Our learning group wants a small two-legged robot, with arms and a head, that can practise falling. Today every fall costs them a repair and a week, so they only dare to train standing up. This one should crumple, tuck, roll and prop itself on a mat, then do it again. We'd build two a year. They've settled on 20 driven joints in total; how you share them out is up to you. The thighs must come up at least to horizontal so that it can tuck. It carries no payload and needs no hands. Keep it under 950 mm tall and 18 kg, so that two people can handle it.

Design for these landings: 3.3 kN flat on its back with nothing to soften it, 811 N on a foot or on the side of a hip, and 604 N on an elbow. Between runs it hangs from the lab hoist, and either lifting point alone must take the whole weight. It works indoors on dry mats, without a tether, for about an hour on a charge, and I want to charge it without taking the battery out. Whoever stands by needs a wireless stop that cuts the motors, and one stuck part must not keep them live.

The camera system tracks 14 mm reflective balls on M3 studs; give it at least six on the upper body. Aim for about 15,000 euros of parts per robot, including anything we'd have to buy just to make them. Bought drives are fine, and so are outside shops.

**Design reasoning**

**What a fall asks for**

I start from the landings. At about 16 kg the robot weighs 160 N, so the back landing is some twenty times its weight and the foot landing five times. The time available matters too. A rod 0.84 m tall tips with a time constant of √(2h/3g) = 0.24 s, and from a 5 degree lean it needs about 0.9 s to reach the floor. An arm joint at 360 degrees a second covers 170 degrees in 0.5 s, so the arms can be fairly slow. The legs have to step and give way, so they need speed and must yield when driven backward.

**Sharing out twenty joints**

Six joints a leg, three an arm and two in the neck also make twenty. But three arm joints can't both place an elbow and turn the forearm under the body. I take five a leg, four an arm and two in the neck, and drop the sideways ankle joint. The foot does that job: its sole is a rod 36 mm wide with 13 mm edge radii, and it rolls.

For the legs I buy quasi-direct drives: 92 mm across, 605 g, 9.1:1, 33.5 Nm peak, about 11 Nm lasting, 1200 degrees a second. One leg crouched with its thigh level asks 160 N × 0.153 m = 24 Nm at hip pitch or knee. Hip roll on one leg asks about 160 × 0.1 = 16 Nm, and so does an ankle with the weight near the toe. All are under the peak but over the lasting torque, so such poses are brief. Hip yaw carries little weight and gets the same drive to keep one type. In an 811 N landing a knee 41 mm out of line reaches 33.5 Nm; beyond that it gives way.

Arms and neck get 165 g servos, 4.8 Nm peak and 1.3 Nm lasting. Leg drives there would add 10 × 0.44 = 4.4 kg and break the 18 kg limit. An elbow under a third of the weight, 50 mm out of line, asks 2.7 Nm at the shoulder, so propping is brief as well. The elbow can push 4.8 / 0.207 = 23 N at the forearm's tip: enough to place the forearm, not to lift the body. The head, about 0.5 kg at 100 mm, asks 0.5 Nm.

**Three big drums round one hip**

The yaw, roll and pitch axes meet at one point, 100 mm from the middle. Upright yaw drums over those points would make the pelvis 292 mm wide before any wall. Leaning the axes inward by 25 degrees brings it to about 225 mm, walls included. The roll drive sits behind the hip; the pitch and knee drives sit in the two ends of the thigh, and the ankle drive in the shank. A rod from a higher ankle drive would lighten the lower shank, but put a linkage where the leg strikes the floor.

From yaw to roll goes an angle of 8 mm 5052 plate. A foot landing bends its upright arm with 811 N × 70 mm = 57 Nm, or 74 MPa over a 72 mm width. At the holes I estimate 140 MPa, still to be tested, against a yield near 190, of which about 160 is guaranteed. In 6 mm plate that would be about 250. Milled from solid, the angle needs a 3.5 kg block for 0.3 kg of bracket, so the cost aim decides for bending.

The cradle from roll to pitch is milled 6061. A blow on the hip puts 811 × 56 mm = 45 Nm on its root. A 5 mm web with two ribs, 22 mm deep in all, sees about 39 MPa there, rising to some 43 further out where the ribs fall away. At the root it is six times as stiff as plain 8 mm plate. Knee and foot use flat 6061 plates, 6 and 5 mm. Each flange drives its metal piece by six M4 screws and three pins.

**Arms that land on their elbows**

The elbow blow comes on the hinge frame, 26.6 mm beside the arm's middle, and tilts the twist joint with 604 × 0.0266 = 16 Nm. Hung on a servo's horn, that would go into the servo's own output bearing. So shoulder pitch and arm twist each run on a hub in a separate bearing, and the hub slides on four pins in the horn with 1 mm of end gap. The servo's output passes torque only. The other hinges are forks of 4 mm bent 5052 across horn and idler; neck yaw hangs on its horn alone.

**The back and what lies behind it**

Behind the chest cover the torso is about 120 mm deep inside. A 68 mm battery and the computer on its tray, 41 mm, would leave 11 mm, too little for the power board with its plugs, so the battery goes in a backpack. The stop receiver's box stands furthest out and meets the floor first. Its walls press on the lid, which is 13 mm thick with its spigot and hands the load to the backpack's walls. If only the 82 mm strip under the box works, less two screw pits and the window of the lid's socket, the stress is 1650 N × 22 mm / (58 × 13² / 6) = 22 MPa, against 48 for the nylon. At 9 mm it would be 46, too thin a margin with the battery right behind.

**Making two a year**

Nineteen plastic shapes would need nineteen moulds, which the parts budget can't bear at this volume. They are printed in PA12 powder, laid so that the main loads run along the layers. Nylon creeps under bolts, so the yaw and foot screws pass through bonded, turned aluminium bushes. Screws that end in nylon go into brass inserts. Plates are laser cut, with the drives' pin holes reamed in a jig; bearing seats are milled. The rubber sole is the one moulded part.

**Power, leads and the stop**

The 22.2 V, 9 Ah pack holds 200 Wh. A power board gives every drive its own fuse and pair of cores. The motors run through a solid-state switch and a relay in series, each with its own contact in the stop receiver. Yielding legs feed power back; from 26.5 V on a 1.2 ohm resistor burns 26.5² / 1.2 = 585 W. Leads cross the joints in slack loops, 235 mm at the crotch and 225 at the shoulders, held at clips and grommets. Except at hip yaw, plugs enter the leg drives from outside through windows.

**Building and opening it**

The yaw drives go up into the pelvis, then come brackets, cradles, the plate with the inertial sensor, the torso frame, shoulders, backpack and head. The power board and chest cover close the torso. Legs and arms are built aside and hung on. The battery comes out after four lid screws and two plugs.

**Check against the brief**

- Joints: met, 20.
- Height: met, 78 + 160 + 153 + 451 = 842 mm of 950.
- Mass: met as drawn, 16.3 kg of 18; the missing clutches and encoders must stay within the other 1.7.
- Thighs to horizontal: met, the range is 110 degrees. With the hip straight the knee stops near 115 of its 135 degrees.
- Back, 3.3 kN: the lid holds at 22 MPa against 48; the whole path is to be tested.
- Foot and hip, 811 N: the metal parts worked out above hold, with the bracket's holes still to be tested. The foot plate sees 811 × 12.5 mm = 10 Nm, about 110 MPa beside its window. The knee plate, 29 mm outside the foot's middle, sees 24 Nm, about 77 MPa across its first screws; 6061-T6 yields at 240 or more. The printed pelvis, thigh, shank and foot spine and the leg drives' output bearings are to be tested.
- Elbow, 604 N: missed at the shoulder's roll and pitch servos and at the hinge frame. A blow along the upper arm gives each up to 16 Nm, pitch when the arm is twisted by 90 degrees, and one across it 604 × 0.173 = 104 Nm. Each yields at its current limit, and its gears are the weak place in a hard fall. A slipping clutch must go on both horns, set between 4.8 Nm and what the gears bear, which is to be found out; neither horn has the length for one yet, and after a slip the arm must find its zero again. Along the arm the twist bearing holds, at about 1170 N against 2140 static; across it, 604 N at 57 mm would make some 2500, so the clutches must slip first. With the arm straight out sideways a blow from the front turns neither, so the controller must keep the arm from landing like that. The hinge frame, at an estimated 162 MPa, is over its guaranteed yield and needs thicker sheet, or sheet certified near 190. The frame, the shoulder bearing, the printed torso round it and the elbow and roll servos' own bearings are to be tested.
- Hoist: on an M5 insert a straight pull of 160 N would be 1.4 MPa in the nylon round it, but nylon creeps and people handle the hanging robot. So each eye goes through the shoulder's roof and 5 mm deep into a 6 mm aluminium plate, which slides in over the servo before the shoulder's cap closes. The 5 mm of nylon above the plate sees 160 N × 22.6 mm / 8 = 452 Nmm, or 6 MPa over the 17.5 mm beside the eye's hole. Long hanging is to be tested, and so is one eye alone, from which the robot hangs aslant.
- Falling again and again: not shown. The sums are for single landings; how many the nylon, the bent plates and the gears bear has to be worked out and tested.
- One hour: to be tested; the pack allows 200 W on average.
- Charging in place: met, by a socket in the backpack's foot.
- Wireless stop: met in layout, two separate breaks; to be tested. Both hang on one receiver, so it is bought to category 3 of ISO 13849-1, in which no single fault keeps both contacts closed. One that fits its room of 34 × 52 × 56 mm has still to be found.
- Tracking balls: met, eight where six are asked.
- Dry indoor use: met; the drives have no seals.
- Cost: not costed. Printing without moulds and the bent bracket serve it. Before release, quotes for all parts, the sole's mould and the reaming jig must be added up against the 15,000 euros.

One habit to learn: the leg encoders repeat every 360 / 9.1 = 39.6 degrees, so the robot is switched on hanging, with its legs nearly straight. A leg left bent by more than 20 degrees would start at least 39.6 degrees out and could hit someone, so the leg drives need a second encoder, on the output; that costs money and perhaps length.

**Still open**

The model that follows has none of these yet, and each holds up its release:

- Safety: a stop receiver that is found to fit, leg encoders.
- Elbow landing: clutches for shoulder roll and pitch, stronger sheet for the hinge frames.

design.py (build123d, millimetres) builds the pieces and their assembly, and ends with product, the parts list, where each made piece names the folder of its shop programs. Its other words: bodies: what moves as one, the first standing still; joins: how the copies of a body hold; joints: a tree, each at 0 in the pose drawn; couples: gears, screws, belts and cables; cables: drawn only; order: each copy with the way it comes from, and how far; show: about six seconds of the product at work; yearly: how many are made in a year; spec: the ratings, loads, sizes and flows of such a product; drives: what moves each axis; tools: tool points with their payload; balances: it walks, flies, swims or balances; unit: two parts of one bought reducer or screw. Part 1 of 3:

FILE: design.py
import functools
import math
from collections import defaultdict

from build123d import *


# The upright robot has x forward, y to its left, z up, and its origin midway between the hips.
X, Y, Z = Vector(1, 0, 0), Vector(0, 1, 0), Vector(0, 0, 1)
SIDES = {"left": 1, "right": -1}

# Screws, inserts and fits
CLEAR = {2.5: 2.9, 3: 3.4, 4: 4.5}
COARSE = {3: 3.6, 4: 4.8}  # ISO 273 coarse, for the wide patterns between the torso's printed pieces
HEAD_ROOM = {2.5: 5.5, 3: 6.5, 4: 8}
INSERT_LEN = {3: 6, 4: 8}
SEAT = {2.5: 3, 3: 4, 4: 5.5}  # printed wall under a screw's head
SINK = {2.5: (2.6, 5.6), 4: (4.5, 9)}  # hole and countersink for ISO 10642
PEG_D, PEG_LEN, PEG_HOLE = 6, 4, 6.3  # pegs that locate one printed piece on the next
PEG_SLOT = 7.6  # length of a slot that takes up the scatter of two pegs' distance
PLAY = 0.3  # a side, in printed seats
LEAD_IN = 0.6
BUSH_D, BUSH_HEAD, BOND = 8, 12, 0.1  # metal bushes that take a bolt's pull through nylon: body, head, and the epoxy round them
GRIP = 0.04

# Leg actuator: depths run back from the face of its output flange
ACT_D, ACT_LEN, ACT_FRONT, ACT_REAR = 92, 45, 8, 38
ACT_PILOT_D, ACT_COVER_D, ACT_PCD = 68, 66, 81
FLANGE_D, FLANGE_PCD, PIN_D, PIN_LEN = 50, 36, 4, 4
SOCKET_X, SOCKET_Z = 20, -42
PLUG = (14, 14, 5)  # XT30 (2+2)
ACT_RATIO, SUN_D, RING_D = 9.1, 6, 48.6
AIR_GAP_D = 81
RUN_GAP = 2  # between links that turn past each other

# Servo
SERVO_W, SERVO_L, SERVO_T, SERVO_NOSE = 33.5, 58.5, 44, 13.75
SERVO_TAIL = SERVO_L - SERVO_NOSE
HORN_D, HORN_PCD, HORN_PROUD, HORN_T = 26, 22, 2.6, 5
HORN_FACE = SERVO_T / 2 + HORN_PROUD
SERVO_ROWS, SERVO_PITCH = (8, 40), 24
SERVO_SOCKET_Y, SERVO_SOCKET_X = -37, 6.5
SERVO_PLUG = (3, 11, 5)

# Leads over their sleeves, by the number of drives that they serve
LEG_LEAD = {1: 5.5, 2: 7}
SERVO_LEAD = {1: 3, 2: 4, 3: 4.5}

# Hips
BRACKET_T, BRACKET_BEND, BRACKET_W = 8, 12, 72  # plate, inside radius, width at the bend
BRACKET_R, BRACKET_NOSE = (42, 48), 32  # round the yaw and the roll axis; front edge
ROLL_DRUM_R, DRUM_PEGS = 51, [(y, 52) for y in (-22, 22)]
CRADLE_REAR_T, CRADLE_WEB, CRADLE_RIB = 10, 5, 5
CRADLE_R, CRADLE_HUB_R = 34, 28  # round the roll and the pitch axis
CRADLE_OUT, CRADLE_SLOPE = 28, (-52, 6)  # the ribs' height at the root, and where they start and end their fall
CRADLE_CORNER, CRADLE_ROOT = 7, 2  # radii in its trough, and under its web

# Legs
HIP_Y, HIP_CANT = 100, 25
YAW_FLANGE, ROLL_FLANGE = 80, 66  # from the hip's centre
KNEE_Y, ANKLE_Y = 106, 90  # flanges of hip pitch and knee, and of the ankle
THIGH, SHANK, ANKLE_HEIGHT = 153, 160, 78
DRUM_R, CALF = 50, -19
CAP_D, CAP_T = 98, 11
PLUG_WINDOW = 22
RELIEF, RELIEF_MOUTH, RELIEF_SEAT = (41, 49), 4.6, 5.2  # jaws beyond a plug's window into which its lead snaps
KNEE_PLATE_T, FOOT_PLATE_T, PIN_HOLE = 6, 5, 4.1
THIGH_COVER_SCREWS = [(24, 57), (38, THIGH / 2), (24, THIGH - 57)]
KNEE_PLATE_SCREWS = [(x, y) for x in (-7, 33) for y in (66, 96)]
SHANK_DUCT, DUCT, DUCT_WALL = (13, 85), (26, 16), 2  # takes the ankle's lead and plug through the shank
PANEL = 1.5  # depth of sunk panels
THIGH_CLIP, KNEE_CLIP = (15, THIGH / 2), (13, 48)
CLIP, CLIP_PITCH, CLIP_FOOT = (28, 12, 8), 17, 3
FOOT_BOLTS = [(x, 61) for x in (-15, 10, 35)]
FOOT_BUSH_HEAD, FOOT_BUSH_BORE, WASHER_T = 1.5, 4.2, 1.6
SPIGOT_HOLE, SPIGOT_PLAY, SPIGOT_LEN = 6, 0.02, 4  # of a foot's bush in its plate
HEEL, TOE, SOLE_W, SOLE_T, SOLE_ROUND = -46, 102, 36, 23, 13
SOLE_Y = 67.5  # lower edge of the foot plate
SPINE_W, SPINE_X, SPINE_Y = 20, (HEEL + 5, TOE - 5), (53, 69)
ARCH, ARCH_RISE = (-8, 64), 2.5
SOLE_FLATS, SOLE_FLATS_Y, SHUT_OFF = (-25, 46), SOLE_Y + 0.6, 5  # their ends lean by the angle at which the mould shuts

# Arms and neck
SHEET, SADDLE_T = 2, 2.5
FRAME_T, FRAME_BEND = 4, 5  # sheet and inside radius
FRAME_W, FRAME_END, FRAME_REACH = 28, 32, 42  # width at its base and round the horn
FORK_PLAY = 0.4  # a fork is so much wider than its servo
P_CLIP_W, P_CLIP_T, P_CLIP_REACH = 6, 0.4, 5.5  # band, and from its screw to its lead
FOREARM_SCREWS = [(x, y) for x in (-6.5, 6.5) for y in (-14, 14)]
SHOULDER_Y, SHOULDER_Z = 154, 313
SHOULDER_BEARING = (30, 42, 10)  # 3806: bore, outside, width
TWIST_BEARING = (30, 41, 5)  # crossed rollers
HUB_LEN, TWIST_HUB_LEN = 12, 9
HUB_COLLAR_D, HUB_BORE, HUB_SKIRT, HUB_RECESS = 33, 12, 2.6, HORN_D + 0.4
END_GAP = 1  # between a horn and the hub that slides on its pins; it takes up the scatter of a printed seat
HORN_PIN_D, HORN_PIN_LEN, HORN_PIN_HOLE = 3.95, 6, 4
SNAP_T, SNAP_W, SNAP_GROOVE = 1.5, 2.3, 1.6  # flat wire snap rings SW 30 and SB 41
HUB_GROOVE_D, HOUSING_GROOVE_D = 29, 42.2
BEARING_FIT = 0.01
SHOULDER_FACE = SHOULDER_Y - FRAME_REACH - HUB_LEN  # the seat of the shoulder cap
SHOULDER_CAP_W, SHOULDER_CAP_Y, SHOULDER_CAP_T = 60, (-46, 18), 11.2
SHOULDER_CAP_R, SHOULDER_CAP_BORE = 24, 39  # round its bearing the cap stands 6 over the shoulder
SHOULDER_CAP_SCREWS, SHOULDER_CAP_SEAT = [(x, y) for x in (-24.5, 24.5) for y in (-24, 11.5)], 7
TWIST_DROP, UPPER_ARM = 88, 173  # below the shoulder: middle of the twist servo, elbow
SADDLE_REACH = UPPER_ARM - TWIST_DROP - HORN_FACE - END_GAP - TWIST_HUB_LEN
HOUSING_D, HOUSING_T, HOUSING_BORE, HOUSING_FENCE = 47, 11.6, 37.5, 3  # of the twist bearing
HOUSING_SEAT = HORN_PROUD + END_GAP  # from the servo's case to the bearing
HOUSING_ROWS, HOUSING_TAP = (28, 39), 6  # its screws behind the axis, and their threads' depth
PADDLE_LEN, PADDLE_CRANK = 166, 30
PADDLE_ROOT_W, PADDLE_TIP_W, PADDLE_TIP_T = 52, 38, 16
NECK_Z = 318
YAW_SERVO_Z = NECK_Z + FRAME_REACH + HORN_FACE

# Head: height, back, front, half width
HEAD_RIM, HEAD_CROWN = (368, -56, 77, 82), (451, -33, 68, 61)
SHELL = 3  # walls of head and covers
VISOR, VISOR_Z, VISOR_DEPTH = (76, 26), 417, 2.5
HEAD_SCREWS = [(x, y) for x in (-12, 46) for y in (-38, 38)]
LINER_T = 10
LINER_Z = HEAD_CROWN[0] - SHELL - LINER_T
HEAD_JAWS, HEAD_JAWS_Z = (-2, -25), (400, 412)  # the neck's lead snaps into them

# Torso: sections are height, half width, corner radius
TORSO_D = 102
FRAME_WALL, WALL = 6, 4
WAIST_Z, DECK_Z, SEAM_X = 150, 329, 36
PELVIS_ROWS = [(40, 111, 50), (92, 110, 50), (108, 105, 46), (128, 98, 32), (WAIST_Z, 96, 24)]
FRAME_ROWS = [(WAIST_Z, 96, 24), (275, 111.5, 24), (305, 111.5, 24), (322, 106, 24), (DECK_Z, 97, 24)]
PELVIS_FACE, CUP_FLOOR = YAW_FLANGE + 2.5, 6
YAW_SOCKET_TURN = 120
YAW_BUSH_HEAD = 2
PELVIS_PLATE_T = 4
FLANK_RIBS = [(186, 85), (216, 88), (250, 92)]  # height, inner edge
WAIST_SCREWS = [(x, y) for x in (-35, 23) for y in (-79, 79)]
WAIST_PEGS = [(-22, y) for y in (-81, 81)]
CROTCH_X, CROTCH_Y, CROTCH_Z = 33, 4, 49
HIP_LEAD, ARM_LEAD, NECK_LEAD = (62, 138), (-18, 234), (-36, -40)  # places of the grommets
IMU_SIZE, IMU_SCREWS = (36, 24, 11), [(-14, -8), (14, 8)]
BRAKE_OHMS, RESISTOR_AT, RESISTOR_SCREWS = 1.2, (-5, 29), [(-9, -10), (9, 10)]
RESISTOR_BODY, CUT_OUT = (27, 14, 14), (16, 7, 4)
GROMMET_D = {"arm": 13, "hip": 16, "crotch": 20}  # each hole passes its lead's plugs
EYE, EYE_Z = (0, 88), 338  # on the hoist the neck is parked, since the head sweeps over the eyes
EYE_PLATE, EYE_PLATE_Z = (22, 16, 6), SHOULDER_Z + SERVO_NOSE + PLAY  # lies over the shoulder's servo; its eye draws it up to the roof
EYE_PAD, EYE_HOLE = (36, 23), 5.5  # the raised roof over that plate
NECK_HOOD_Z = 344
NECK_SLOT = 31  # half the width of the room for the neck's frame
GUARD_T, GUARD_X, GUARD_Z = 2, 18, 285  # walls between that frame and the leads: thickness, front and lower edge
CHEST_MARKER = (48, 86, 308)
# Chest outlines from the seam forward: x at mid height, lean in degrees, corners (y, z) from the top down, lowest point
CHEST_MID = 210
CHEST_ROWS = [
    (SEAM_X, 0, [(95, 329), (110, 305), (110, 275), (94, 150), (86, 118)], 92),
    (50, 1, [(92, 327), (105, 303), (105, 274), (89, 150), (78, 120)], 100),
    (73, 3.5, [(70, 306), (78, 292), (79, 272), (59, 158), (52, 134)], 117),
    (78, 3.5, [(62, 296), (69, 287), (70, 270), (51, 160), (45, 140)], 124),
]
CHEST_NOTCH = [(68, 335), (68, 288), (84, 278), (120, 302), (120, 335)]
CHEST_GAP = 0.6  # between its flanks and the top of the pelvis
CHEST_SKIRT = [(44.5, WAIST_Z + CHEST_GAP), (48.5, 130)]  # x and z of its blunt edge on the pelvis's corners
CHEST_SCREWS = [(s * y, z) for s in (1, -1) for y, z in [(35, 320), (58, 268), *((87 + 3 * k, 166 + 24 * k) for k in range(5))]] + [(0, 320)]
BELLY_SCREWS = [(0, 121), (42, 130), (-42, 130)]
CHEST_PEGS = [(y, 202) for y in (-91, 91)]

# Electronics in the torso
BOARD_T, BOARD_CORNER, BOARD_INSET = 2, 2, 4.5
POWER_BOARD, POWER_X, POWER_Z = (146, 92), 20, 215
LINK_BOARD, LINK_X, LINK_Z = (118, 32), -39, 172
POWER_PLUGS = {
    "plus": (24, 38.5), "minus": (42, 38.5), "switch": (-12.4, 39), "stop": (-60, 23), "computer": (-27, 5), "fans": (-37, 4), "brake": (20, -25), "cut-out": (-22, -27), "buses": (0, -41),
    "neck": (-57, 39), "left leg": (44, -35), "right leg": (-44, -35), "left arm": (54, 12), "right arm": (-54, 12),
}
LINK_PLUGS = {"buses": (0, 11), "computer": (45, 0), "inertial unit": (-45, 0)}
TRAY_X, TRAY, TRAY_Z, TRAY_SCREWS = LINK_X, (118, 67), 228, (109, 57)
COMPUTER, COMPUTER_SCREWS = (100, 79), (86, 58)

# Backpack
BACK_X = -TORSO_D / 2
PACK_X, PACK_W, PACK_Z, PACK_FOOT = -138, 124, (152, 324), 106
LID_T, FOOT_WALL = 9, 2  # the foot's flanks are as thin as its switch asks
PACK_SCREWS = [(y, z) for y in (-47, 47) for z in (208, 296)]
LID_SCREWS = [(y, z) for y in (-53, 53) for z in (162, 312)]
LID_RELIEF_R = 8  # in the lid's spigot, round the bosses of those screws
PACK_PEGS = [(y, 250) for y in (-30, 30)]
PACK_WINDOW, PACK_WINDOW_Z = (84, 25), 299.5
FAN, FAN_BORE, FAN_AT = (30, 10), 28, [(y, 128) for y in (-21, 21)]
FAN_LEAD = (0, 141)
BATTERY, BATTERY_Z, BATTERY_VOLTS = (68, 70, 116), 224, 22.2
PAD_T, PAD_ROOM = 8, 5.5  # foam, free and squeezed by the lid
RADIO_BOX, RADIO_Z = (44, 92, 82), 212
RADIO_SCREWS = [(y, RADIO_Z + z) for y in (-34, 34) for z in (-33, 33)]
RECEIVER = (34, 52, 56)
ANTENNA_X, ANTENNA_LEN = -172, 78
LID_PLUG, LID_PLUG_Y = (7, 11, 12), -39.5  # Micro-Fit, 6 poles
PACK_DUCT = (-80, 47)
MAIN_PLUG, MAIN_PLUG_NOSE, MAIN_PLUG_PITCH = (13, 26, 26), 13, 13  # QS8: thickness, width, length
MAIN_PLUG_AT, CORE_D, CORE_Y = (-80, -2, 298.5), 6.5, 37  # its socket's face, and the cores' way into the torso

UP = (Align.CENTER, Align.CENTER, Align.MIN)
DOWN = (Align.CENTER, Align.CENTER, Align.MAX)
CUT = Mode.SUBTRACT


def facing(at, z, x=None):
    """A place at a point, with its z axis (and x axis) along the given directions."""
    return Location(Plane(origin=at, x_dir=x, z_dir=z))


def circle_of(d, count, start=0, z=0):
    return [Pos(0, 0, z) * Rot(0, 0, start + 360 * k / count) * Pos(d / 2, 0, 0) for k in range(count)]


def grid_of(w, h):
    return [(x * w / 2, y * h / 2) for x in (-1, 1) for y in (-1, 1)]


def board_holes(size):
    return grid_of(size[0] - 2 * BOARD_INSET, size[1] - 2 * BOARD_INSET)


def on(place, spots):
    return [place * spot for spot in spots]


def raised(spots, height):
    return [spot * Pos(0, 0, height) for spot in spots]


def on_wall(x, points, way=1):
    """Places on an upright wall across the robot, looking forward (1) or back (-1)."""
    return [facing((x, y, z), X * way, Y) for y, z in points]


def on_level(z, points, way=1):
    return [facing((x, y, z), Z * way, X) for x, y in points]


def block(xs, ys, zs, mode=Mode.ADD):
    with Locations(tuple(sum(span) / 2 for span in (xs, ys, zs))):
        Box(*(abs(b - a) for a, b in (xs, ys, zs)), mode=mode)


def posts(spots, d, depth, mode=Mode.ADD):
    """Round posts that reach down from each place."""
    with Locations(*spots):
        Cylinder(d / 2, depth, align=DOWN, mode=mode)


def holes(spots, d, depth):
    posts(spots, d, depth, CUT)


def seats(spots, size, room, wall=None, series=CLEAR):
    """Counterbored holes: each place is where the screw's head bears."""
    holes(spots, series[size], wall or SEAT[size] + 1)
    holes(raised(spots, room), HEAD_ROOM[size], room)


def insert_holes(spots, size):
    holes(spots, size + 1, INSERT_LEN[size] + 1.5)  # the insert's knurl, 0.6 larger, melts into the wall and is left out


def lead_in(place, d):
    with Locations(place):
        Cone(d / 2, d / 2 + LEAD_IN, LEAD_IN, align=DOWN, mode=CUT)


def countersinks(spots, size, depth):
    """Holes for countersunk screws, whose cones centre the piece and leave it no play."""
    hole, sink = SINK[size]
    holes(spots, hole, depth)
    with Locations(*spots):
        Cone(hole / 2, sink / 2, (sink - hole) / 2, align=DOWN, mode=CUT)


def bush_seats(spots, depth, head_room):
    """Holes for bonded bushes: each place is where a bush's head bears."""
    holes(spots, BUSH_D + 2 * BOND, depth)
    holes(raised(spots, head_room), BUSH_HEAD + 4 * BOND, head_room)


def pegs(spots, length=PEG_LEN):
    with Locations(*spots):
        Cylinder(PEG_D / 2, length - 1, align=UP)
    with Locations(*raised(spots, length)):
        Cone(PEG_D / 2, PEG_D / 2 - 1, 1, align=DOWN)


def peg_slots(spots, depth, turn=0):
    """Slots with a lead-in that reach down from each place, and lie along the line between two pegs."""
    for spot in spots:
        for wider, deep, taper in ((0, depth, 0), (2 * LEAD_IN, LEAD_IN, 45)):
            with BuildSketch(Plane(spot * Rot(180, 0, 0)), mode=Mode.PRIVATE) as slot:
                SlotOverall(PEG_SLOT + wider, PEG_HOLE + wider, rotation=turn)
            extrude(slot.sketch, amount=deep, taper=taper, mode=CUT)


def pocket_lead_in(place, w, h):
    mouth, throat = (outline([(x * (w / 2 + k), y * (h / 2 + k)) for x, y in [(1, 1), (-1, 1), (-1, -1), (1, -1)]]) for k in (LEAD_IN, 0))
    add(Solid.make_loft([(place * mouth).outer_wire(), (place * Pos(0, 0, -LEAD_IN) * throat).outer_wire()]), mode=CUT)


def ring(outer, inner, z0, z1, mode=Mode.ADD):
    add(Solid.make_cylinder(outer / 2, z1 - z0, Plane.XY.offset(z0)) - Solid.make_cylinder(inner / 2, z1 - z0, Plane.XY.offset(z0)), mode=mode)


def outline(points, radius=0):
    """A flat polygon, with rounded corners if a radius is given."""
    face = Face(Wire.make_polygon([Vector(*p) for p in points]))
    face = face if face.normal_at().Z > 0 else -face
    return face.fillet_2d(radius, face.vertices()) if radius else face


# Screw patterns of the two drives, in their own coordinates
CASE_FRONT = circle_of(ACT_PCD, 6, 30, -ACT_FRONT)
CASE_REAR = [spot * Rot(180, 0, 0) for spot in circle_of(ACT_PCD, 6, 30, -ACT_REAR)]
FLANGE_SCREWS = circle_of(FLANGE_PCD, 6, 30)
FLANGE_PINS = circle_of(FLANGE_PCD, 3)
WEB_SCREWS = raised(CASE_FRONT, ACT_FRONT - RUN_GAP)
HORN_SCREWS, HORN_PINS = circle_of(HORN_PCD, 4, 45), circle_of(HORN_PCD, 4)
SERVO_SIDE = {s: [facing((s * SERVO_W / 2, -y, z * SERVO_PITCH / 2), X * s, Y) for y in SERVO_ROWS for z in (-1, 1)] for s in (1, -1)}
SOCKET = facing((SOCKET_X, 0, SOCKET_Z), X, Y)
SERVO_SOCKETS = [facing((s * SERVO_SOCKET_X, SERVO_SOCKET_Y, -SERVO_T / 2), -Z, X) for s in (-1, 1)]


def actuator_cup(place):
    """Seat for an actuator that goes in from behind and is screwed to a web round its pilot."""
    holes([place * Pos(0, 0, -ACT_FRONT)], ACT_D + 2 * PLAY, ACT_LEN)
    holes([place], ACT_PILOT_D + 2 * PLAY, ACT_FRONT + 1)
    lead_in(place * Pos(0, 0, -ACT_REAR) * Rot(180, 0, 0), ACT_D + 2 * PLAY)
    countersinks(on(place, WEB_SCREWS), 4, ACT_FRONT)


def flange_seat(place, thickness):
    """Six screw holes and three reamed pin holes in a metal piece that lies on an actuator's flange."""
    holes(on(place, raised(FLANGE_SCREWS, thickness)), CLEAR[4], thickness)
    holes(on(place, raised(FLANGE_PINS, thickness)), PIN_HOLE, thickness)
    for pin in on(place, FLANGE_PINS):
        lead_in(pin * Rot(180, 0, 0), PIN_HOLE)


# ---------------------------------------------------------------- legs
# Thigh, shank and foot are drawn for the left leg: x forward, y down the leg, z outward from the flange's face.

HIP_DRIVE, KNEE_DRIVE = Rot(0, 0, 90), Pos(0, THIGH, 0) * Rot(0, 0, -90)
ANKLE_DRIVE = Pos(0, SHANK, ANKLE_Y - KNEE_Y) * Rot(0, 0, -90)
LEG_FLANGE = Rot(0, 0, 90)


def roll_drive(side):
    """The roll actuator in the hip bracket, its sockets turned up and outward."""
    return facing((-ROLL_FLANGE, 0, 0), X, Z) * Rot(0, 0, -60 * side)


BRACKET_FLANGE = facing((0, 0, YAW_FLANGE), -Z, X)
BRACKET_BACK = -ROLL_FLANGE - BRACKET_T
BRACKET_KNEE = (-ROLL_FLANGE + BRACKET_BEND, YAW_FLANGE - BRACKET_T - BRACKET_BEND)  # x and z of its bend's centre
BRACKET_SCREWS = raised(CASE_FRONT, BRACKET_T)


def plate_arm(radius, reach, root, bore=0):
    """An arm of a bent plate, from its bend at x = -reach, where it is root wide, to the disc round its axis."""
    with BuildSketch() as sketch:
        Circle(radius)
        add(outline([(0, radius), (-reach, root / 2), (-reach, -root / 2), (0, -radius)]))
        if bore:
            Circle(bore / 2, mode=CUT)
    return sketch.sketch


def bracket_yaw_arm():
    """Its front edge is cut back so that the thigh can come up."""
    return split(plate_arm(BRACKET_R[0], -BRACKET_KNEE[0], BRACKET_W, 18), Plane.YZ.offset(BRACKET_NOSE), Keep.BOTTOM)


def bracket_roll_arm():
    return plate_arm(BRACKET_R[1], BRACKET_KNEE[1], BRACKET_W, ACT_PILOT_D + PLAY)


def make_hip_bracket():
    """An angle of bent plate from the yaw flange to the roll actuator. Its z axis is the yaw axis, and its origin the hip's centre."""
    yaw_arm, roll_arm = bracket_yaw_arm(), bracket_roll_arm()
    with BuildPart() as part:
        extrude(Plane.XY.offset(YAW_FLANGE) * yaw_arm, amount=BRACKET_T, dir=-Z)
        with BuildSketch(Plane.XZ):
            with Locations(BRACKET_KNEE):
                Circle(BRACKET_BEND + BRACKET_T)
                Circle(BRACKET_BEND, mode=CUT)
                Rectangle(40, 40, align=(Align.MAX, Align.MIN), mode=Mode.INTERSECT)
        extrude(amount=BRACKET_W / 2, both=True)
        extrude(facing((BRACKET_BACK, 0, 0), X, -Z) * roll_arm, amount=BRACKET_T, dir=X)
        flange_seat(BRACKET_FLANGE, BRACKET_T)
        countersinks(on(roll_drive(1), BRACKET_SCREWS), 4, BRACKET_T)
        holes(on_wall(-ROLL_FLANGE, DRUM_PEGS), PEG_HOLE, BRACKET_T)
    return part.part


def make_roll_drum():
    """Guards the roll actuator and fairs it into the bracket; the drum cap keeps it on its pegs."""
    back = -ROLL_FLANGE - ACT_REAR
    with BuildPart() as part:
        with BuildSketch(Plane.YZ.offset(BRACKET_BACK)):
            Circle(ROLL_DRUM_R)
        extrude(amount=back - BRACKET_BACK)
        chamfer(part.edges().group_by(Axis.X)[-1], 2)
        with BuildSketch(Plane.XZ):
            add(outline([(BRACKET_BACK, 30), (BRACKET_BACK, 66), (BRACKET_BACK - 10, 66), (back, 54), (back, 30)]))
        extrude(amount=BRACKET_W / 2 - 4, both=True)
        fillet(part.edges().filter_by(lambda e: abs(e.center().Y) > 30 and e.center().Z > 55 and e.center().X < BRACKET_BACK - 1), 4)
        holes([roll_drive(1)], ACT_D + 2 * PLAY, ACT_REAR)
        lead_in(roll_drive(1) * Pos(0, 0, -BRACKET_T), ACT_D + 2 * PLAY)
        pegs(on_wall(BRACKET_BACK, DRUM_PEGS))
    return part.part


CRADLE_REAR, CRADLE_SIDE = facing((-ROLL_FLANGE, 0, 0), X, Y), facing((0, KNEE_Y - HIP_Y, 0), Y, X)
CRADLE_IN, CRADLE_FRONT = KNEE_Y - HIP_Y, CRADLE_REAR_T - ROLL_FLANGE  # inner faces of its web and its rear plate
CRADLE_FLOOR = CRADLE_IN + CRADLE_WEB


def cradle_side():
    """The cradle seen along the pitch axis."""
    with BuildSketch() as sketch:
        Circle(CRADLE_HUB_R)
        half = [(0, CRADLE_HUB_R), (CRADLE_FRONT, CRADLE_R), (RUN_GAP - ROLL_FLANGE, CRADLE_R)]
        add(outline(half + [(x, -y) for x, y in half[::-1]]))
    return sketch.sketch


def cradle_trough():
    """The room between its two ribs, which runs out past the hub."""
    taper, end = (CRADLE_R - CRADLE_HUB_R) / -CRADLE_FRONT, CRADLE_HUB_R + 2 * CRADLE_CORNER
    half = [(x, CRADLE_HUB_R - CRADLE_RIB - taper * x) for x in (end, CRADLE_FRONT)]
    return outline(half + [(x, -y) for x, y in half[::-1]], CRADLE_CORNER)


def make_hip_cradle():
    """A ribbed angle from the roll flange round the thigh to the pitch flange: x forward, y outward."""
    side, trough = cradle_side(), cradle_trough()
    with BuildPart() as part:
        extrude(Plane.XZ.offset(-CRADLE_IN) * side, amount=CRADLE_OUT - CRADLE_IN, dir=Y)
        with BuildSketch(Plane.YZ.offset(CRADLE_FRONT)):
            Circle(CRADLE_R)
            split(bisect_by=Plane.YZ, keep=Keep.BOTTOM)
            Rectangle(CRADLE_IN, 2 * CRADLE_R, align=(Align.MIN, Align.CENTER))
        extrude(amount=RUN_GAP - CRADLE_REAR_T)
        with BuildSketch():
            with Locations((CRADLE_FRONT, CRADLE_IN)):
                Rectangle(CRADLE_ROOT, CRADLE_ROOT, align=(Align.MIN, Align.MAX))
            with Locations((CRADLE_FRONT + CRADLE_ROOT, CRADLE_IN - CRADLE_ROOT)):
                Circle(CRADLE_ROOT, mode=CUT)
        extrude(amount=CRADLE_R, both=True)
        extrude(Plane.XZ * side, amount=2 * CRADLE_R, both=True, mode=Mode.INTERSECT)
        posts([CRADLE_REAR * Pos(0, 0, RUN_GAP)], FLANGE_D, RUN_GAP)
        extrude(Plane.XZ.offset(-CRADLE_FLOOR) * trough, amount=CRADLE_OUT, dir=Y, mode=CUT)
        with BuildSketch():
            add(outline([(CRADLE_SLOPE[0], CRADLE_OUT), (CRADLE_SLOPE[1], CRADLE_FLOOR), (CRADLE_R, CRADLE_FLOOR), (CRADLE_R, CRADLE_OUT)]))
        extrude(amount=CRADLE_R, both=True, mode=CUT)
        flange_seat(CRADLE_SIDE, CRADLE_WEB)
        flange_seat(CRADLE_REAR, CRADLE_REAR_T)
    return part.part


def clip_screws(at):
    return [(at[0] + s * CLIP_PITCH / 2, at[1]) for s in (1, -1)]


def thigh_outline():
    with BuildSketch() as sketch:
        with Locations((0, 0), (0, THIGH)):
            Circle(DRUM_R)
        add(outline([(0, 0), (46, 6), (46, 62), (56, 80), (57, 100), (57, THIGH + 4), (48, THIGH + 9), (CALF, THIGH), (CALF, 0)]))
    return sketch.sketch


@functools.cache
def make_left_thigh():
    """Holds the hip pitch and knee actuators; hollow between them, with a pad above the knee."""
    with BuildPart() as part:
        extrude(Plane.XY.offset(-RUN_GAP) * thigh_outline(), amount=RUN_GAP - ACT_REAR)
        chamfer(part.faces().sort_by(Axis.Z)[-1].edges(), 2)
        with BuildSketch(Plane.YZ.offset(55)):
            with Locations((112, -21)):
                RectangleRounded(42, 28, 3)
        extrude(amount=9)
        chamfer(part.faces().sort_by(Axis.X)[-1].edges(), 2)
        holes(on_wall(64, [(y, -21) for y in (99, 125)]), 3.5, 3)
        with BuildSketch(Plane.XY.offset(-ACT_FRONT)):
            add(outline([(CALF + 5, 30), (41, 30), (41, 64), (51, 82), (51, THIGH - 30), (CALF + 5, THIGH - 30)]))
            with Locations((0, 0), (0, THIGH)):
                Circle(DRUM_R + 1, mode=CUT)
            with Locations(*THIGH_COVER_SCREWS, *clip_screws(THIGH_CLIP)):
                Circle(5.5, mode=CUT)
            with Locations(clip_screws(THIGH_CLIP)[0]):
                Rectangle(4, THIGH, mode=CUT)
                Rectangle(100, 4, mode=CUT)
        extrude(amount=-ACT_REAR, mode=CUT)
        with BuildSketch(Plane.XY.offset(-RUN_GAP)):
            add(outline([(-10, 58), (20, 56), (39, 44), (39, 66), (47, 82), (47, THIGH - 40), (20, THIGH - 56), (-10, THIGH - 58)], 3))
        extrude(amount=-PANEL, mode=CUT)
        actuator_cup(HIP_DRIVE)
        actuator_cup(KNEE_DRIVE)
        insert_holes(on_level(-ACT_REAR, THIGH_COVER_SCREWS, -1) + on_level(-RUN_GAP - PANEL, clip_screws(THIGH_CLIP)), 3)
    return part.part


def make_right_thigh():
    return mirror(make_left_thigh(), Plane.YZ)


def lead_groove(place, start, end, seat, mouth):
    """An open groove along the axis of an actuator's socket."""
    holes([place * facing((end, 0, SOCKET_Z), X, Y)], seat, end - start)
    with Locations(place * Pos(start, 0, SOCKET_Z)):
        Box(end - start, mouth, CAP_T, align=(Align.MIN, Align.CENTER, Align.MAX), mode=CUT)


def cap_room(place):
    """Room for an actuator's electronics cover, a window through which its plug goes in from outside, and the jaws for its lead."""
    holes([place * Pos(0, 0, -ACT_REAR)], ACT_COVER_D + 1, ACT_LEN - ACT_REAR + 0.6)
    with Locations(place * Pos(SOCKET_X, 0, -ACT_REAR)):
        Box(RELIEF[0] - SOCKET_X, PLUG_WINDOW, CAP_T, align=(Align.MIN, Align.CENTER, Align.MAX), mode=CUT)
    lead_groove(place, *RELIEF, RELIEF_SEAT, RELIEF_MOUTH)


@functools.cache
def make_left_thigh_cover():
    with BuildPart() as part:
        posts([Pos(0, y, -ACT_REAR) for y in (0, THIGH)], CAP_D, CAP_T)
        fillet(part.edges().group_by(Axis.Z)[0], 3)
        with BuildSketch(Plane.XY.offset(-ACT_REAR)):
            add(outline([(CALF, 20), (40, 20), (41, 64), (51, 82), (52, THIGH - 10), (CALF, THIGH - 10)]))
        extrude(amount=-7.5)
        cap_room(HIP_DRIVE)
        cap_room(KNEE_DRIVE)
        lead_groove(HIP_DRIVE, RELIEF[1], THIGH - RELIEF[1], LEG_LEAD[1] + 0.1, LEG_LEAD[2] + 1)
        seats(on_level(-ACT_REAR - SEAT[3], THIGH_COVER_SCREWS, -1), 3, CAP_T)
    return part.part


def make_right_thigh_cover():
    return mirror(make_left_thigh_cover(), Plane.YZ)


CAP_SCREWS = raised(CASE_REAR, 6)


def make_drum_cap():
    """Covers the back of the ankle and hip roll actuators."""
    with BuildPart() as part:
        posts([Pos(0, 0, -ACT_REAR)], CAP_D, CAP_T)
        fillet(part.edges().group_by(Axis.Z)[0], 3)
        cap_room(Pos())
        seats(CAP_SCREWS, 4, CAP_T, 7)
    return part.part


def duct_outline(wall=0):
    with BuildSketch() as sketch:
        with Locations(SHANK_DUCT):
            SlotOverall(DUCT[0] + 2 * wall, DUCT[1] + 2 * wall, rotation=90)
    return sketch.sketch


@functools.cache
def make_left_shank():
    """Hangs on the knee plate and holds the ankle actuator. The shin's lip meets the thigh 9 degrees past the straight leg."""
    width, step = 44, KNEE_Y - ANKLE_Y + RUN_GAP
    with BuildPart() as part:
        with BuildSketch():
            add(outline([(57, 14), (57, 62), (DRUM_R - 1, 76), (DRUM_R - 1, SHANK - 10), (CALF, SHANK), (CALF, 60), (-10, 44), (30, 14)]))
            Circle(DRUM_R + 3, mode=CUT)
        extrude(amount=-width)
        chamfer(part.edges().filter_by(lambda e: e.center().X > 48 and e.length > 14 and abs(e.tangent_at().Z) < 0.1), 2.5)
        with Locations((0, SHANK, -step)):
            Cone(DRUM_R - 3, DRUM_R + 5, step, align=UP, mode=CUT)
        with BuildSketch(Plane.YZ):
            add(outline([(112, 0), (136, -step), (200, -step), (200, 0)]))
        extrude(amount=60, both=True, mode=CUT)
        posts([Pos(0, SHANK, -step)], 2 * DRUM_R, ACT_REAR - RUN_GAP)
        with BuildSketch(Plane.YZ.offset(DRUM_R - 2)):
            with Locations((116, -30)):
                RectangleRounded(22, 18, 3)
        extrude(amount=5)
        holes(on_wall(DRUM_R + 3, [(y, -30) for y in (110, 122)]), 3.5, 3)
        with BuildSketch(Plane.XY.offset(-12)):
            add(outline([(CALF + 5, 40), (43, 40), (43, 108), (CALF + 5, 108)]))
            Circle(DRUM_R + 8, mode=CUT)
            with Locations((0, SHANK)):
                Circle(DRUM_R + 9, mode=CUT)
            with Locations((14, 72)):
                Rectangle(80, 4, mode=CUT)
        extrude(amount=-width, mode=CUT)
        actuator_cup(ANKLE_DRIVE)
        insert_holes(on_level(0, KNEE_PLATE_SCREWS), 4)
        with BuildPart(mode=Mode.PRIVATE) as collar:  # locates the knee plate, and keeps the lead off its edge
            extrude(duct_outline(DUCT_WALL), amount=KNEE_PLATE_T)
            chamfer(collar.edges().group_by(Axis.Z)[-1], LEAD_IN)
        add(collar.part)
        extrude(duct_outline(), amount=13, both=True, mode=CUT)
    return part.part


def make_right_shank():
    return mirror(make_left_shank(), Plane.YZ)


def flange_points(spots):
    return [(spot.position.X, spot.position.Y) for spot in on(LEG_FLANGE, spots)]


def leg_plate(shape, thickness, bolts=()):
    """A plate on an actuator's flange; its pin holes are reamed."""
    with BuildPart() as part:
        extrude(shape, amount=thickness)
        holes(on_level(thickness, [*flange_points(FLANGE_SCREWS), *bolts]), CLEAR[4], thickness)
        holes(on_level(thickness, flange_points(FLANGE_PINS)), PIN_HOLE, thickness)
    return part.part


def knee_plate_outline():
    with BuildSketch() as sketch:
        Circle(35)
        add(outline([(-28, 0), (30, -10), (44, 50), (44, 106), (-16, 106), (-16, 56)], 8))
        Circle(8, mode=CUT)
        add(duct_outline(DUCT_WALL + 0.2), mode=CUT)
    return sketch.sketch


def make_knee_plate():
    with BuildPart() as part:
        add(leg_plate(knee_plate_outline(), KNEE_PLATE_T, KNEE_PLATE_SCREWS))
        holes(on_level(KNEE_PLATE_T, clip_screws(KNEE_CLIP)), 3, KNEE_PLATE_T)
    return part.part


def make_cable_clip():
    """A flat saddle over a leg's lead: in a side fall the floor bears on its two feet, and not on the lead."""
    with BuildPart() as part:
        Box(*CLIP, align=UP)
        chamfer(part.edges().group_by(Axis.Z)[-1], 1.5)
        with BuildSketch(Plane.XZ):
            SlotOverall(2 * RELIEF_SEAT, LEG_LEAD[1], rotation=90)
        extrude(amount=CLIP[1], both=True, mode=CUT)
        seats(on_level(CLIP_FOOT, clip_screws((0, 0))), 3, CLIP[2])
    return part.part


def foot_plate_outline():
    with BuildSketch() as sketch:
        Circle(28)
        add(outline([(-23, 0), (21, 0), (28, 34), (45, 52), (45, SOLE_Y), (-24, SOLE_Y)], 4))
        Circle(8, mode=CUT)
        add(outline([(-12, 32), (16, 32), (28, 50), (-12, 50)], 3), mode=CUT)
    return sketch.sketch


def make_foot_plate():
    with BuildPart() as part:
        add(leg_plate(foot_plate_outline(), FOOT_PLATE_T))
        holes(on_level(FOOT_PLATE_T, FOOT_BOLTS), SPIGOT_HOLE, FOOT_PLATE_T)
    return part.part


FOOT_BUSH_LEN = SPINE_W - 2 * FOOT_BUSH_HEAD


def make_foot_bush():
    """Bonded into the spine, with the foot plate as its jig. Its spigot sits in the plate's reamed hole, and its bolt clamps metal on metal."""
    with BuildPart() as part:
        posts([Pos(0, 0, SPIGOT_LEN)], SPIGOT_HOLE - SPIGOT_PLAY, SPIGOT_LEN)
        posts([Pos()], BUSH_HEAD, FOOT_BUSH_HEAD)
        posts([Pos(0, 0, -FOOT_BUSH_HEAD)], BUSH_D, FOOT_BUSH_LEN)
        chamfer(part.edges().group_by(Axis.Z)[0] + part.edges().group_by(Axis.Z)[-1], PLAY)
        holes([Pos(0, 0, SPIGOT_LEN)], FOOT_BUSH_BORE, SPIGOT_LEN + SPINE_W)
    return part.part


def make_foot_spine():
    """Stiffens the sole from heel to toe; drawn about the foot's middle plane."""
    with BuildPart() as part:
        with BuildSketch(Plane.XZ.offset(-SPINE_Y[1])):
            with Locations((sum(SPINE_X) / 2, 0)):
                SlotOverall(SPINE_X[1] - SPINE_X[0], SPINE_W)
        extrude(amount=SPINE_Y[1] - SPINE_Y[0])
        fillet(part.faces().sort_by(Axis.Y)[0].edges(), 1.5)
        with BuildSketch():
            add(outline([(30, SPINE_Y[0] + 1), (45, 37), (84, SPINE_Y[0] + 1)]))
        extrude(amount=4, both=True)
        for way in (1, -1):
            bush_seats(on_level(way * FOOT_BUSH_LEN / 2, FOOT_BOLTS, way), FOOT_BUSH_LEN, FOOT_BUSH_HEAD)
    return part.part


def sole_body():
    """A rounded rod on which the foot rolls sideways, arched between heel and toe."""
    with BuildPart() as part:
        with BuildSketch(Plane.XZ.offset(-ANKLE_HEIGHT)):
            with Locations(((HEEL + TOE) / 2, 0)):
                SlotOverall(TOE - HEEL, SOLE_W)
        extrude(amount=SOLE_T)
        fillet(part.faces().sort_by(Axis.Y)[-1].edges(), SOLE_ROUND)
        fillet(part.faces().sort_by(Axis.Y)[0].edges(), 7)
        with BuildSketch():
            with BuildLine():
                ends = [(x, ANKLE_HEIGHT + 0.5) for x in ARCH]
                ThreePointArc(ends[0], (sum(ARCH) / 2, ANKLE_HEIGHT - ARCH_RISE), ends[1])
                Line(*ends)
            make_face()
        extrude(amount=SOLE_W, both=True, mode=CUT)
    return part.part


def sole_hollows():
    """The spine's bed, and the flats beside it for the foot plate and the nuts."""
    with BuildPart() as part:
        with BuildSketch(Plane.XZ.offset(-SPINE_Y[1])):
            with Locations((sum(SPINE_X) / 2, 0)):
                SlotOverall(SPINE_X[1] - SPINE_X[0] + 0.2, SPINE_W + 0.2)
        extrude(amount=SOLE_T)
        with BuildSketch():
            (start, end), lean = SOLE_FLATS, SOLE_T * math.tan(math.radians(SHUT_OFF))
            add(outline([(start, SOLE_FLATS_Y), (end, SOLE_FLATS_Y), (end + lean, SOLE_FLATS_Y - SOLE_T), (start - lean, SOLE_FLATS_Y - SOLE_T)]))
        extrude(amount=SOLE_W, both=True)
    return part.part


def make_sole():
    with BuildPart() as part:
        add(sole_body())
        add(sole_hollows(), mode=CUT)
    return part.part


# ---------------------------------------------------------------- arms and neck


def channel(faces, height, width, sheet, bend):
    """A U of bent sheet standing on z = 0; faces: the y of its cheeks' inner faces."""
    gap = faces[1] - faces[0]
    with BuildPart() as part:
        with BuildSketch(Plane.YZ):
            with Locations((sum(faces) / 2, 2 * height)):
                RectangleRounded(gap + 2 * sheet, 4 * height, bend + sheet)
                RectangleRounded(gap, 4 * height - 2 * sheet, bend, mode=CUT)
            split(bisect_by=Plane.XZ.offset(-height), keep=Keep.TOP)
        extrude(amount=width / 2, both=True)
    return part.part


FRAME_FACES = (-HORN_FACE - FORK_PLAY, HORN_FACE)  # the idler floats on its journal, and is drawn out to its cheek by its screws
FRAME_SCREWS = raised(HORN_SCREWS, FRAME_T)
FRAME_CHEEKS = [facing((0, y, FRAME_REACH), Y * y, Z) for y in FRAME_FACES]


def frame_cheek():
    return plate_arm(FRAME_END / 2, FRAME_REACH - FRAME_T - FRAME_BEND, FRAME_W)


def make_hinge_frame():
    """Spans a servo's idler and horn; its base takes the next horn, the shoulder's hub, or the forearm."""
    shape = frame_cheek()
    with BuildPart() as part:
        add(channel(FRAME_FACES, FRAME_T + FRAME_BEND, FRAME_W, FRAME_T, FRAME_BEND))
        for cheek in FRAME_CHEEKS:
            extrude(cheek * shape, amount=FRAME_T, dir=cheek.z_axis.direction)
            countersinks(on(cheek, FRAME_SCREWS), 2.5, FRAME_T)
            holes([cheek * Pos(0, 0, FRAME_T)], CLEAR[3], FRAME_T)
        countersinks(FRAME_SCREWS, 2.5, FRAME_T)
        holes(on_level(FRAME_T, FOREARM_SCREWS), CLEAR[3], FRAME_T)
    return part.part


def hub(bearing, length):
    """Carries a link in its bearing, between its collar and a snap ring. It slides on four pins in the horn, so that the servo takes torque alone."""
    bore, _, width = bearing
    journal, skirt, collar = (bore + BEARING_FIT) / 2, HUB_RECESS / 2, HUB_COLLAR_D / 2
    with BuildPart() as part:
        with BuildSketch(Plane.XZ):
            add(outline([
                (HUB_BORE / 2, 0), (skirt, 0), (skirt, -HUB_SKIRT), (journal - PLAY, -HUB_SKIRT), (journal, PLAY - HUB_SKIRT),
                (journal, width), (collar, width), (collar, length), (HUB_BORE / 2, length),
            ]))
        revolve(axis=Axis.Z)
        ring(HUB_COLLAR_D, HUB_GROOVE_D, -SNAP_GROOVE, 0, CUT)
        holes(raised(HORN_SCREWS, length), 2.5, length)
        holes(raised(HORN_PINS, length), HORN_PIN_HOLE, length)
    return part.part


def make_shoulder_hub():
    return hub(SHOULDER_BEARING, HUB_LEN)


def make_twist_hub():
    return hub(TWIST_BEARING, TWIST_HUB_LEN)


HOUSING_SCREWS = {s: [facing((s * SERVO_W / 2, -row, HOUSING_T / 2), X * s, Y) for row in HOUSING_ROWS] for s in (1, -1)}
HOUSING_SLOT = SERVO_W + 2 * SHEET + FORK_PLAY / 2


def twist_housing_outline():
    with BuildSketch() as sketch:
        Circle(HOUSING_D / 2)
        RectangleRounded(SERVO_W, SERVO_TAIL, 2, align=(Align.CENTER, Align.MAX))
        fillet(sketch.vertices().filter_by_position(Axis.Y, -HOUSING_D / 2, -SERVO_NOSE), 6.5)
    return sketch.sketch


def make_twist_housing():
    """Lies on the twist servo's case (z = 0), its tail between the arm plates and its fences outside them.

    A landing of 604 N on the elbow tilts the bearing with 16 Nm: 1170 N, against a static rating of 2140.
    """
    shape, (_, outside, width) = twist_housing_outline(), TWIST_BEARING
    with BuildPart() as part:
        extrude(Plane.XY.offset(-HOUSING_FENCE) * shape, amount=HOUSING_FENCE + HOUSING_T)
        Box(HOUSING_SLOT, 2 * SERVO_L, HOUSING_FENCE, align=DOWN, mode=CUT)
        holes([Pos(0, 0, HOUSING_T)], HOUSING_BORE, HOUSING_T)
        holes([Pos(0, 0, HOUSING_T)], outside - BEARING_FIT, HOUSING_T - HOUSING_SEAT)
        holes([Pos(0, 0, HOUSING_SEAT + width + SNAP_GROOVE)], HOUSING_GROOVE_D, SNAP_GROOVE)
        lead_in(Pos(0, 0, HOUSING_T), outside - BEARING_FIT)
        holes(HOUSING_SCREWS[1] + HOUSING_SCREWS[-1], 3, HOUSING_TAP)
        holes(HOUSING_SCREWS[1] + HOUSING_SCREWS[-1], 2.5, HOUSING_TAP + 2)
    return part.part


def shoulder_cap_outline(play=0):
    low, top = SHOULDER_CAP_Y
    with BuildSketch() as sketch:
        with Locations((0, (low + top) / 2)):
            RectangleRounded(SHOULDER_CAP_W + 2 * play, top - low + 2 * play, 5)
        Circle(SHOULDER_CAP_R + play)
        fillet(sketch.vertices().filter_by(lambda v: v.Y > 0 and abs(v.X) < SHOULDER_CAP_R - 5), 7)
    return sketch.sketch


def make_shoulder_cap():
    """Closes the pitch servo's pocket and holds the shoulder's bearing between its lip and the torso: y up, z outward."""
    shape = shoulder_cap_outline()
    with BuildPart() as part:
        extrude(shape, amount=SHOULDER_CAP_T)
        holes([Pos(0, 0, SHOULDER_CAP_T)], SHOULDER_CAP_BORE, SHOULDER_CAP_T)
        holes([Rot(180, 0, 0)], SHOULDER_BEARING[1] - BEARING_FIT, SHOULDER_BEARING[2])
        lead_in(Rot(180, 0, 0), SHOULDER_BEARING[1] - BEARING_FIT)
        seats(on_level(SHOULDER_CAP_SEAT, SHOULDER_CAP_SCREWS), 4, SHOULDER_CAP_T, SHOULDER_CAP_SEAT)
    return part.part


SADDLE_W, SADDLE_HEIGHT, SADDLE_CORNER = SERVO_T - 2, SADDLE_REACH - 3, 4
GRIP_HALF = SERVO_W / 2 + FORK_PLAY / 4  # cheeks on both sides of a servo's case; their screws spring them in
SADDLE_SIDE = {s: [facing((x * SERVO_PITCH / 2, s * (GRIP_HALF + SADDLE_T), SADDLE_REACH - row), Y * s, X) for row in SERVO_ROWS for x in (-1, 1)] for s in (1, -1)}
SADDLE_SCREWS, SADDLE_CLIP_SCREWS = {1: SADDLE_SIDE[1], -1: SADDLE_SIDE[-1][:2]}, SADDLE_SIDE[-1][2:]


def make_elbow_saddle():
    """Carries the elbow servo on the twist hub. Of the two plain holes in its rear cheek, the inner takes the lead's clip."""
    with BuildPart() as part:
        add(channel((-GRIP_HALF, GRIP_HALF), SADDLE_HEIGHT, SADDLE_W, SADDLE_T, SADDLE_T))
        fillet(part.edges().filter_by(Axis.Y).group_by(Axis.Z)[-1], SADDLE_CORNER)
        countersinks(raised(HORN_SCREWS, SADDLE_T) + SADDLE_SCREWS[1] + SADDLE_SCREWS[-1], 2.5, SADDLE_T)
        holes(SADDLE_CLIP_SCREWS, CLEAR[2.5], SADDLE_T)
    return part.part


def make_arm_plate():
    """Ties the roll servo to the twist servo and the twist housing: x forward, y up from the shoulder."""
    case = -TWIST_DROP - SERVO_T / 2
    low, tail = case + 0.5, case - HOUSING_T + 0.6
    with BuildPart() as part:
        with BuildSketch():
            add(outline([(-12, 13), (-2, 13), (5, 24), (13, 22), (21, 2), (21, -46), (14, -72), (14, low), (-22, low), (-22, tail), (-46, tail), (-46, -72), (-21, -38), (-21, 2)], 3))
            add(outline([(-10, -48), (14, -48), (6, -69)], 1.5), mode=CUT)
            add(outline([(-16, -50), (0, -70), (-31, -70)], 1.5), mode=CUT)
            with Locations((-sum(SERVO_ROWS) / 2, -TWIST_DROP)):
                RectangleRounded(22, 16, 2, mode=CUT)
            with Locations(*[(s * SERVO_PITCH / 2, -row) for s in (-1, 1) for row in SERVO_ROWS], *[(-row, s * SERVO_PITCH / 2 - TWIST_DROP) for s in (-1, 1) for row in SERVO_ROWS]):
                Circle(CLEAR[2.5] / 2, mode=CUT)
            with Locations(*[(-row, case - HOUSING_T / 2) for row in HOUSING_ROWS]):
                Circle(CLEAR[3] / 2, mode=CUT)
        extrude(amount=SHEET)
    return part.part


BLADE = Plane(Rot(0, -PADDLE_CRANK, 0) * facing((-2, 0, -3), X, -Y))  # y along the paddle, z through its thickness

def paddle(start, inset=0):
    tip_r, root_t = PADDLE_TIP_W / 2, 31
    with BuildPart() as part:
        with BuildSketch(BLADE):
            root, tip = PADDLE_ROOT_W / 2 - inset, tip_r - inset
            with BuildLine():
                Polyline((-tip, PADDLE_LEN - tip_r), (-root, start), (root, start), (tip, PADDLE_LEN - tip_r))
                TangentArc((tip, PADDLE_LEN - tip_r), (-tip, PADDLE_LEN - tip_r), tangent=(tip - root, PADDLE_LEN - tip_r - start))
            make_face()
        extrude(amount=root_t, both=True)
        with BuildSketch(Plane(BLADE.origin, x_dir=BLADE.y_dir, z_dir=BLADE.x_dir)):
            root, tip = root_t / 2 - inset, PADDLE_TIP_T / 2 - inset
            add(outline([(start - 1, -root), (PADDLE_LEN + 1, -tip), (PADDLE_LEN + 1, tip), (start - 1, root)]))
        extrude(amount=PADDLE_ROOT_W, both=True, mode=Mode.INTERSECT)
        if not inset:
            fillet([e for face in part.faces().sort_by(SortBy.AREA)[-2:] for e in face.edges() if BLADE.to_local_coords(e.center()).Y > 0], 5)
    return part.part


def make_forearm():
    """A hollow paddle, cranked forward from the hinge frame on whose base (z = 0) it is screwed."""
    with BuildPart() as part:
        add(paddle(-18))
        split(bisect_by=Plane.XY, keep=Keep.BOTTOM)
        block((-FRAME_W / 2, -40), (-40, 40), (0, -40), CUT)
        add(paddle(20, SHELL + 1), mode=CUT)
        holes([Location(BLADE) * Pos(x, y, 20) for x in (-7, 7) for y in (108, 122)], 4, 40)
        insert_holes(on_level(0, FOREARM_SCREWS), 3)
    return part.part


YAW_SERVO = facing((0, 0, YAW_SERVO_Z), -Z, -Y)
NECK_SERVO = facing((0, 0, NECK_Z), Y, -X)
CORE_SCREWS = {s: on(YAW_SERVO, raised(SERVO_SIDE[s], GRIP_HALF - SERVO_W / 2 + SEAT[2.5])) for s in (1, -1)}


def head_section(row, inset=0, drop=0):
    z, back, front, half = row
    with BuildSketch(Plane.XY.offset(z - drop)) as sketch:
        with Locations(((back + front) / 2, 0)):
            RectangleRounded(front - back - 2 * inset, 2 * (half - inset), 7 - inset)
    return sketch.sketch


def make_head_shell():
    """A tapered box, open below, with the outline of a visor in its face."""
    lean = Vector(HEAD_CROWN[0] - HEAD_RIM[0], 0, HEAD_RIM[2] - HEAD_CROWN[2])
    face = facing((HEAD_RIM[2] - (VISOR_Z - HEAD_RIM[0]) * lean.Z / lean.X, 0, VISOR_Z), lean, Y)
    with BuildPart() as part:
        loft([head_section(HEAD_RIM), head_section(HEAD_CROWN)])
        fillet(part.faces().sort_by(Axis.Z)[-1].edges(), 4)
        loft([head_section(HEAD_RIM, SHELL), head_section(HEAD_CROWN, SHELL - 0.5, SHELL)], mode=CUT)
        with BuildSketch(Plane(face).offset(-1)):
            RectangleRounded(*(size + 2 * SHELL for size in VISOR), 3 + SHELL)
        extrude(amount=-SHELL - 1)
        with BuildSketch(Plane(face)):
            RectangleRounded(*VISOR, 3)
        extrude(amount=-VISOR_DEPTH, mode=CUT)
        posts(on_level(LINER_Z, HEAD_SCREWS, -1), 10, LINER_T + 1)
        insert_holes(on_level(LINER_Z, HEAD_SCREWS, -1), 3)
    return part.part


def make_head_liner():
    """Foam under the crown"""
    with BuildPart() as part:
        with BuildSketch():
            with Locations((17, 0)):
                RectangleRounded(88, 110, 8)
            with Locations(*HEAD_SCREWS):
                Circle(5.5, mode=CUT)
        extrude(amount=LINER_T)
    return part.part


def make_head_core():
    """Grips the neck yaw servo and its lead, and carries the head shell"""
    top, (jaw_x, jaw_y) = YAW_SERVO_Z + SERVO_T / 2, HEAD_JAWS
    with BuildPart() as part:
        with BuildSketch(Plane.XY.offset(LINER_Z)):
            with Locations((17, 0)):
                RectangleRounded(84, 96, 8)
            with Locations((17, 0)):
                RectangleRounded(44, 22, 6, mode=CUT)
        extrude(amount=-SEAT[3])
        with BuildSketch(Plane.XZ):
            add(outline([(0, top - SERVO_T + 3), (47, top - SERVO_T + 3), (52, LINER_Z - 1), (-14, LINER_Z - 1)]))
            add(outline([(22, top + 8), (40, top + 8), (42, LINER_Z - 9), (22, LINER_Z - 9)], 3), mode=CUT)
        extrude(amount=GRIP_HALF + SEAT[2.5], both=True)
        block((-30, 60), (-GRIP_HALF, GRIP_HALF), (0, LINER_Z - SEAT[3]), CUT)
        block((16, 26), (-GRIP_HALF, GRIP_HALF), (top, top + 4))
        block((jaw_x - 4, jaw_x + 4), (-GRIP_HALF, jaw_y - 4), HEAD_JAWS_Z)
        with BuildSketch(Plane.XY.offset(HEAD_JAWS_Z[0])):
            with Locations(HEAD_JAWS):
                Circle((SERVO_LEAD[1] - 0.2) / 2)
                Rectangle(SERVO_LEAD[1] - 0.8, 4, align=(Align.CENTER, Align.MAX))
        extrude(amount=HEAD_JAWS_Z[1] - HEAD_JAWS_Z[0], mode=CUT)
        holes(CORE_SCREWS[1] + CORE_SCREWS[-1], CLEAR[2.5], SEAT[2.5])
        holes(on_level(LINER_Z, HEAD_SCREWS), CLEAR[3], SEAT[3])
    return part.part


# ---------------------------------------------------------------- torso


def hip_place(side):
    """The hip's centre, with z up the canted yaw axis."""
    return Pos(0, side * HIP_Y, 0) * Rot(side * HIP_CANT, 0, 0)


def yaw_drive(side):
    return hip_place(side) * facing((0, 0, YAW_FLANGE), -Z, X) * Rot(0, 0, side * YAW_SOCKET_TURN)


def shoulder_cap(side):
    return facing((0, side * SHOULDER_FACE, SHOULDER_Z), Y * side, X * -side)


def shoulder_servo(side):
    return shoulder_cap(side) * Pos(0, 0, -END_GAP - HORN_FACE)


def torso_section(row, inset=0):
    z, half, corner = row
    with BuildSketch(Plane.XY.offset(z)) as sketch:
        RectangleRounded(TORSO_D - 2 * inset, 2 * (half - inset), corner - inset)
    return sketch.sketch


def pelvis_body(inset=0):
    with BuildPart() as part:
        loft([torso_section(row, inset) for row in PELVIS_ROWS])
    return part.part


HIP_GROMMETS = on_wall(BACK_X, [(s * HIP_LEAD[0], HIP_LEAD[1]) for s in SIDES.values()], -1)
PELVIS_INNER = (TORSO_D - 10, 178, 19)
YAW_BUSHES = raised(CASE_REAR, CUP_FLOOR)


def make_yaw_bush():
    """Bonded into a cup's floor. Its countersunk screw centres it and clamps it on the actuator's case, and its head spreads the leg's pull."""
    with BuildPart() as part:
        posts([Pos(0, 0, YAW_BUSH_HEAD)], BUSH_HEAD, YAW_BUSH_HEAD)
        posts([Pos()], BUSH_D, CUP_FLOOR)
        chamfer(part.edges().group_by(Axis.Z)[0], PLAY)
        countersinks([Pos(0, 0, YAW_BUSH_HEAD)], 4, YAW_BUSH_HEAD + CUP_FLOOR)
    return part.part


def make_pelvis():
    """Two canted cups for the yaw actuators, which go in from below and are screwed from inside, through bushes."""
    floor = YAW_FLANGE + ACT_REAR + CUP_FLOOR
    slope = math.tan(math.radians(HIP_CANT))
    valley = floor / math.cos(math.radians(HIP_CANT)) - HIP_Y * slope
    with BuildPart() as part:
        add(pelvis_body())
        for side in SIDES.values():
            split(bisect_by=Plane(hip_place(side)).offset(PELVIS_FACE + 1), keep=Keep.TOP)
        split(bisect_by=Plane.XY.offset(CROTCH_Z), keep=Keep.TOP)
        with BuildPart(mode=Mode.PRIVATE) as collar:
            Cylinder(DRUM_R + 3, 10, align=UP)
            fillet(collar.edges().filter_by(GeomType.CIRCLE), 2.5)
        for side in SIDES.values():
            add(hip_place(side) * Pos(0, 0, PELVIS_FACE) * collar.part)
        with BuildPart(mode=Mode.PRIVATE) as room:
            with BuildSketch(Plane.XY.offset(valley)):
                RectangleRounded(*PELVIS_INNER)
                with Locations(*WAIST_SCREWS, *WAIST_PEGS):
                    Circle(7, mode=CUT)
                with Locations(*[(x, y * 1.1) for x, y in WAIST_SCREWS + WAIST_PEGS]):
                    Rectangle(14, 16, mode=CUT)
            extrude(amount=WAIST_Z)
            for side in SIDES.values():
                split(bisect_by=Plane(hip_place(side)).offset(floor), keep=Keep.TOP)
            posts(on_wall(TORSO_D / 2, BELLY_SCREWS), 9, 9, CUT)
        add(room.part, mode=CUT)
        for side in SIDES.values():
            drive = yaw_drive(side)
            holes([drive], ACT_D + 2 * PLAY, ACT_REAR)
            lead_in(drive * Pos(0, 0, YAW_FLANGE - PELVIS_FACE), ACT_D + 2 * PLAY)
            holes([drive], ACT_COVER_D + 2 * PLAY, ACT_LEN + 2)
            bush_seats(on(drive, YAW_BUSHES), CUP_FLOOR, 20)
            with Locations(drive * Pos(SOCKET_X, 0, -ACT_REAR)):
                Box(28, PLUG_WINDOW, CUP_FLOOR + 1, align=(Align.MIN, Align.CENTER, Align.MAX), mode=CUT)
        holes(HIP_GROMMETS, GROMMET_D["hip"], 8)
        holes(on_level(valley + 20, [(CROTCH_X, 0)]), GROMMET_D["crotch"], valley)
        holes(on_wall(BACK_X, FAN_AT, -1), FAN_BORE, 8)
        holes(on_wall(BACK_X, [FAN_LEAD], -1), 8, 8)
        pegs(on_level(WAIST_Z, WAIST_PEGS), PELVIS_PLATE_T + PEG_LEN)
        insert_holes(on_level(WAIST_Z, WAIST_SCREWS), 4)
        insert_holes(on_wall(TORSO_D / 2, BELLY_SCREWS), 3)
    return part.part


PELVIS_PLATE_HOLES = IMU_SCREWS + [(RESISTOR_AT[0] + x, RESISTOR_AT[1] + y) for x, y in RESISTOR_SCREWS]
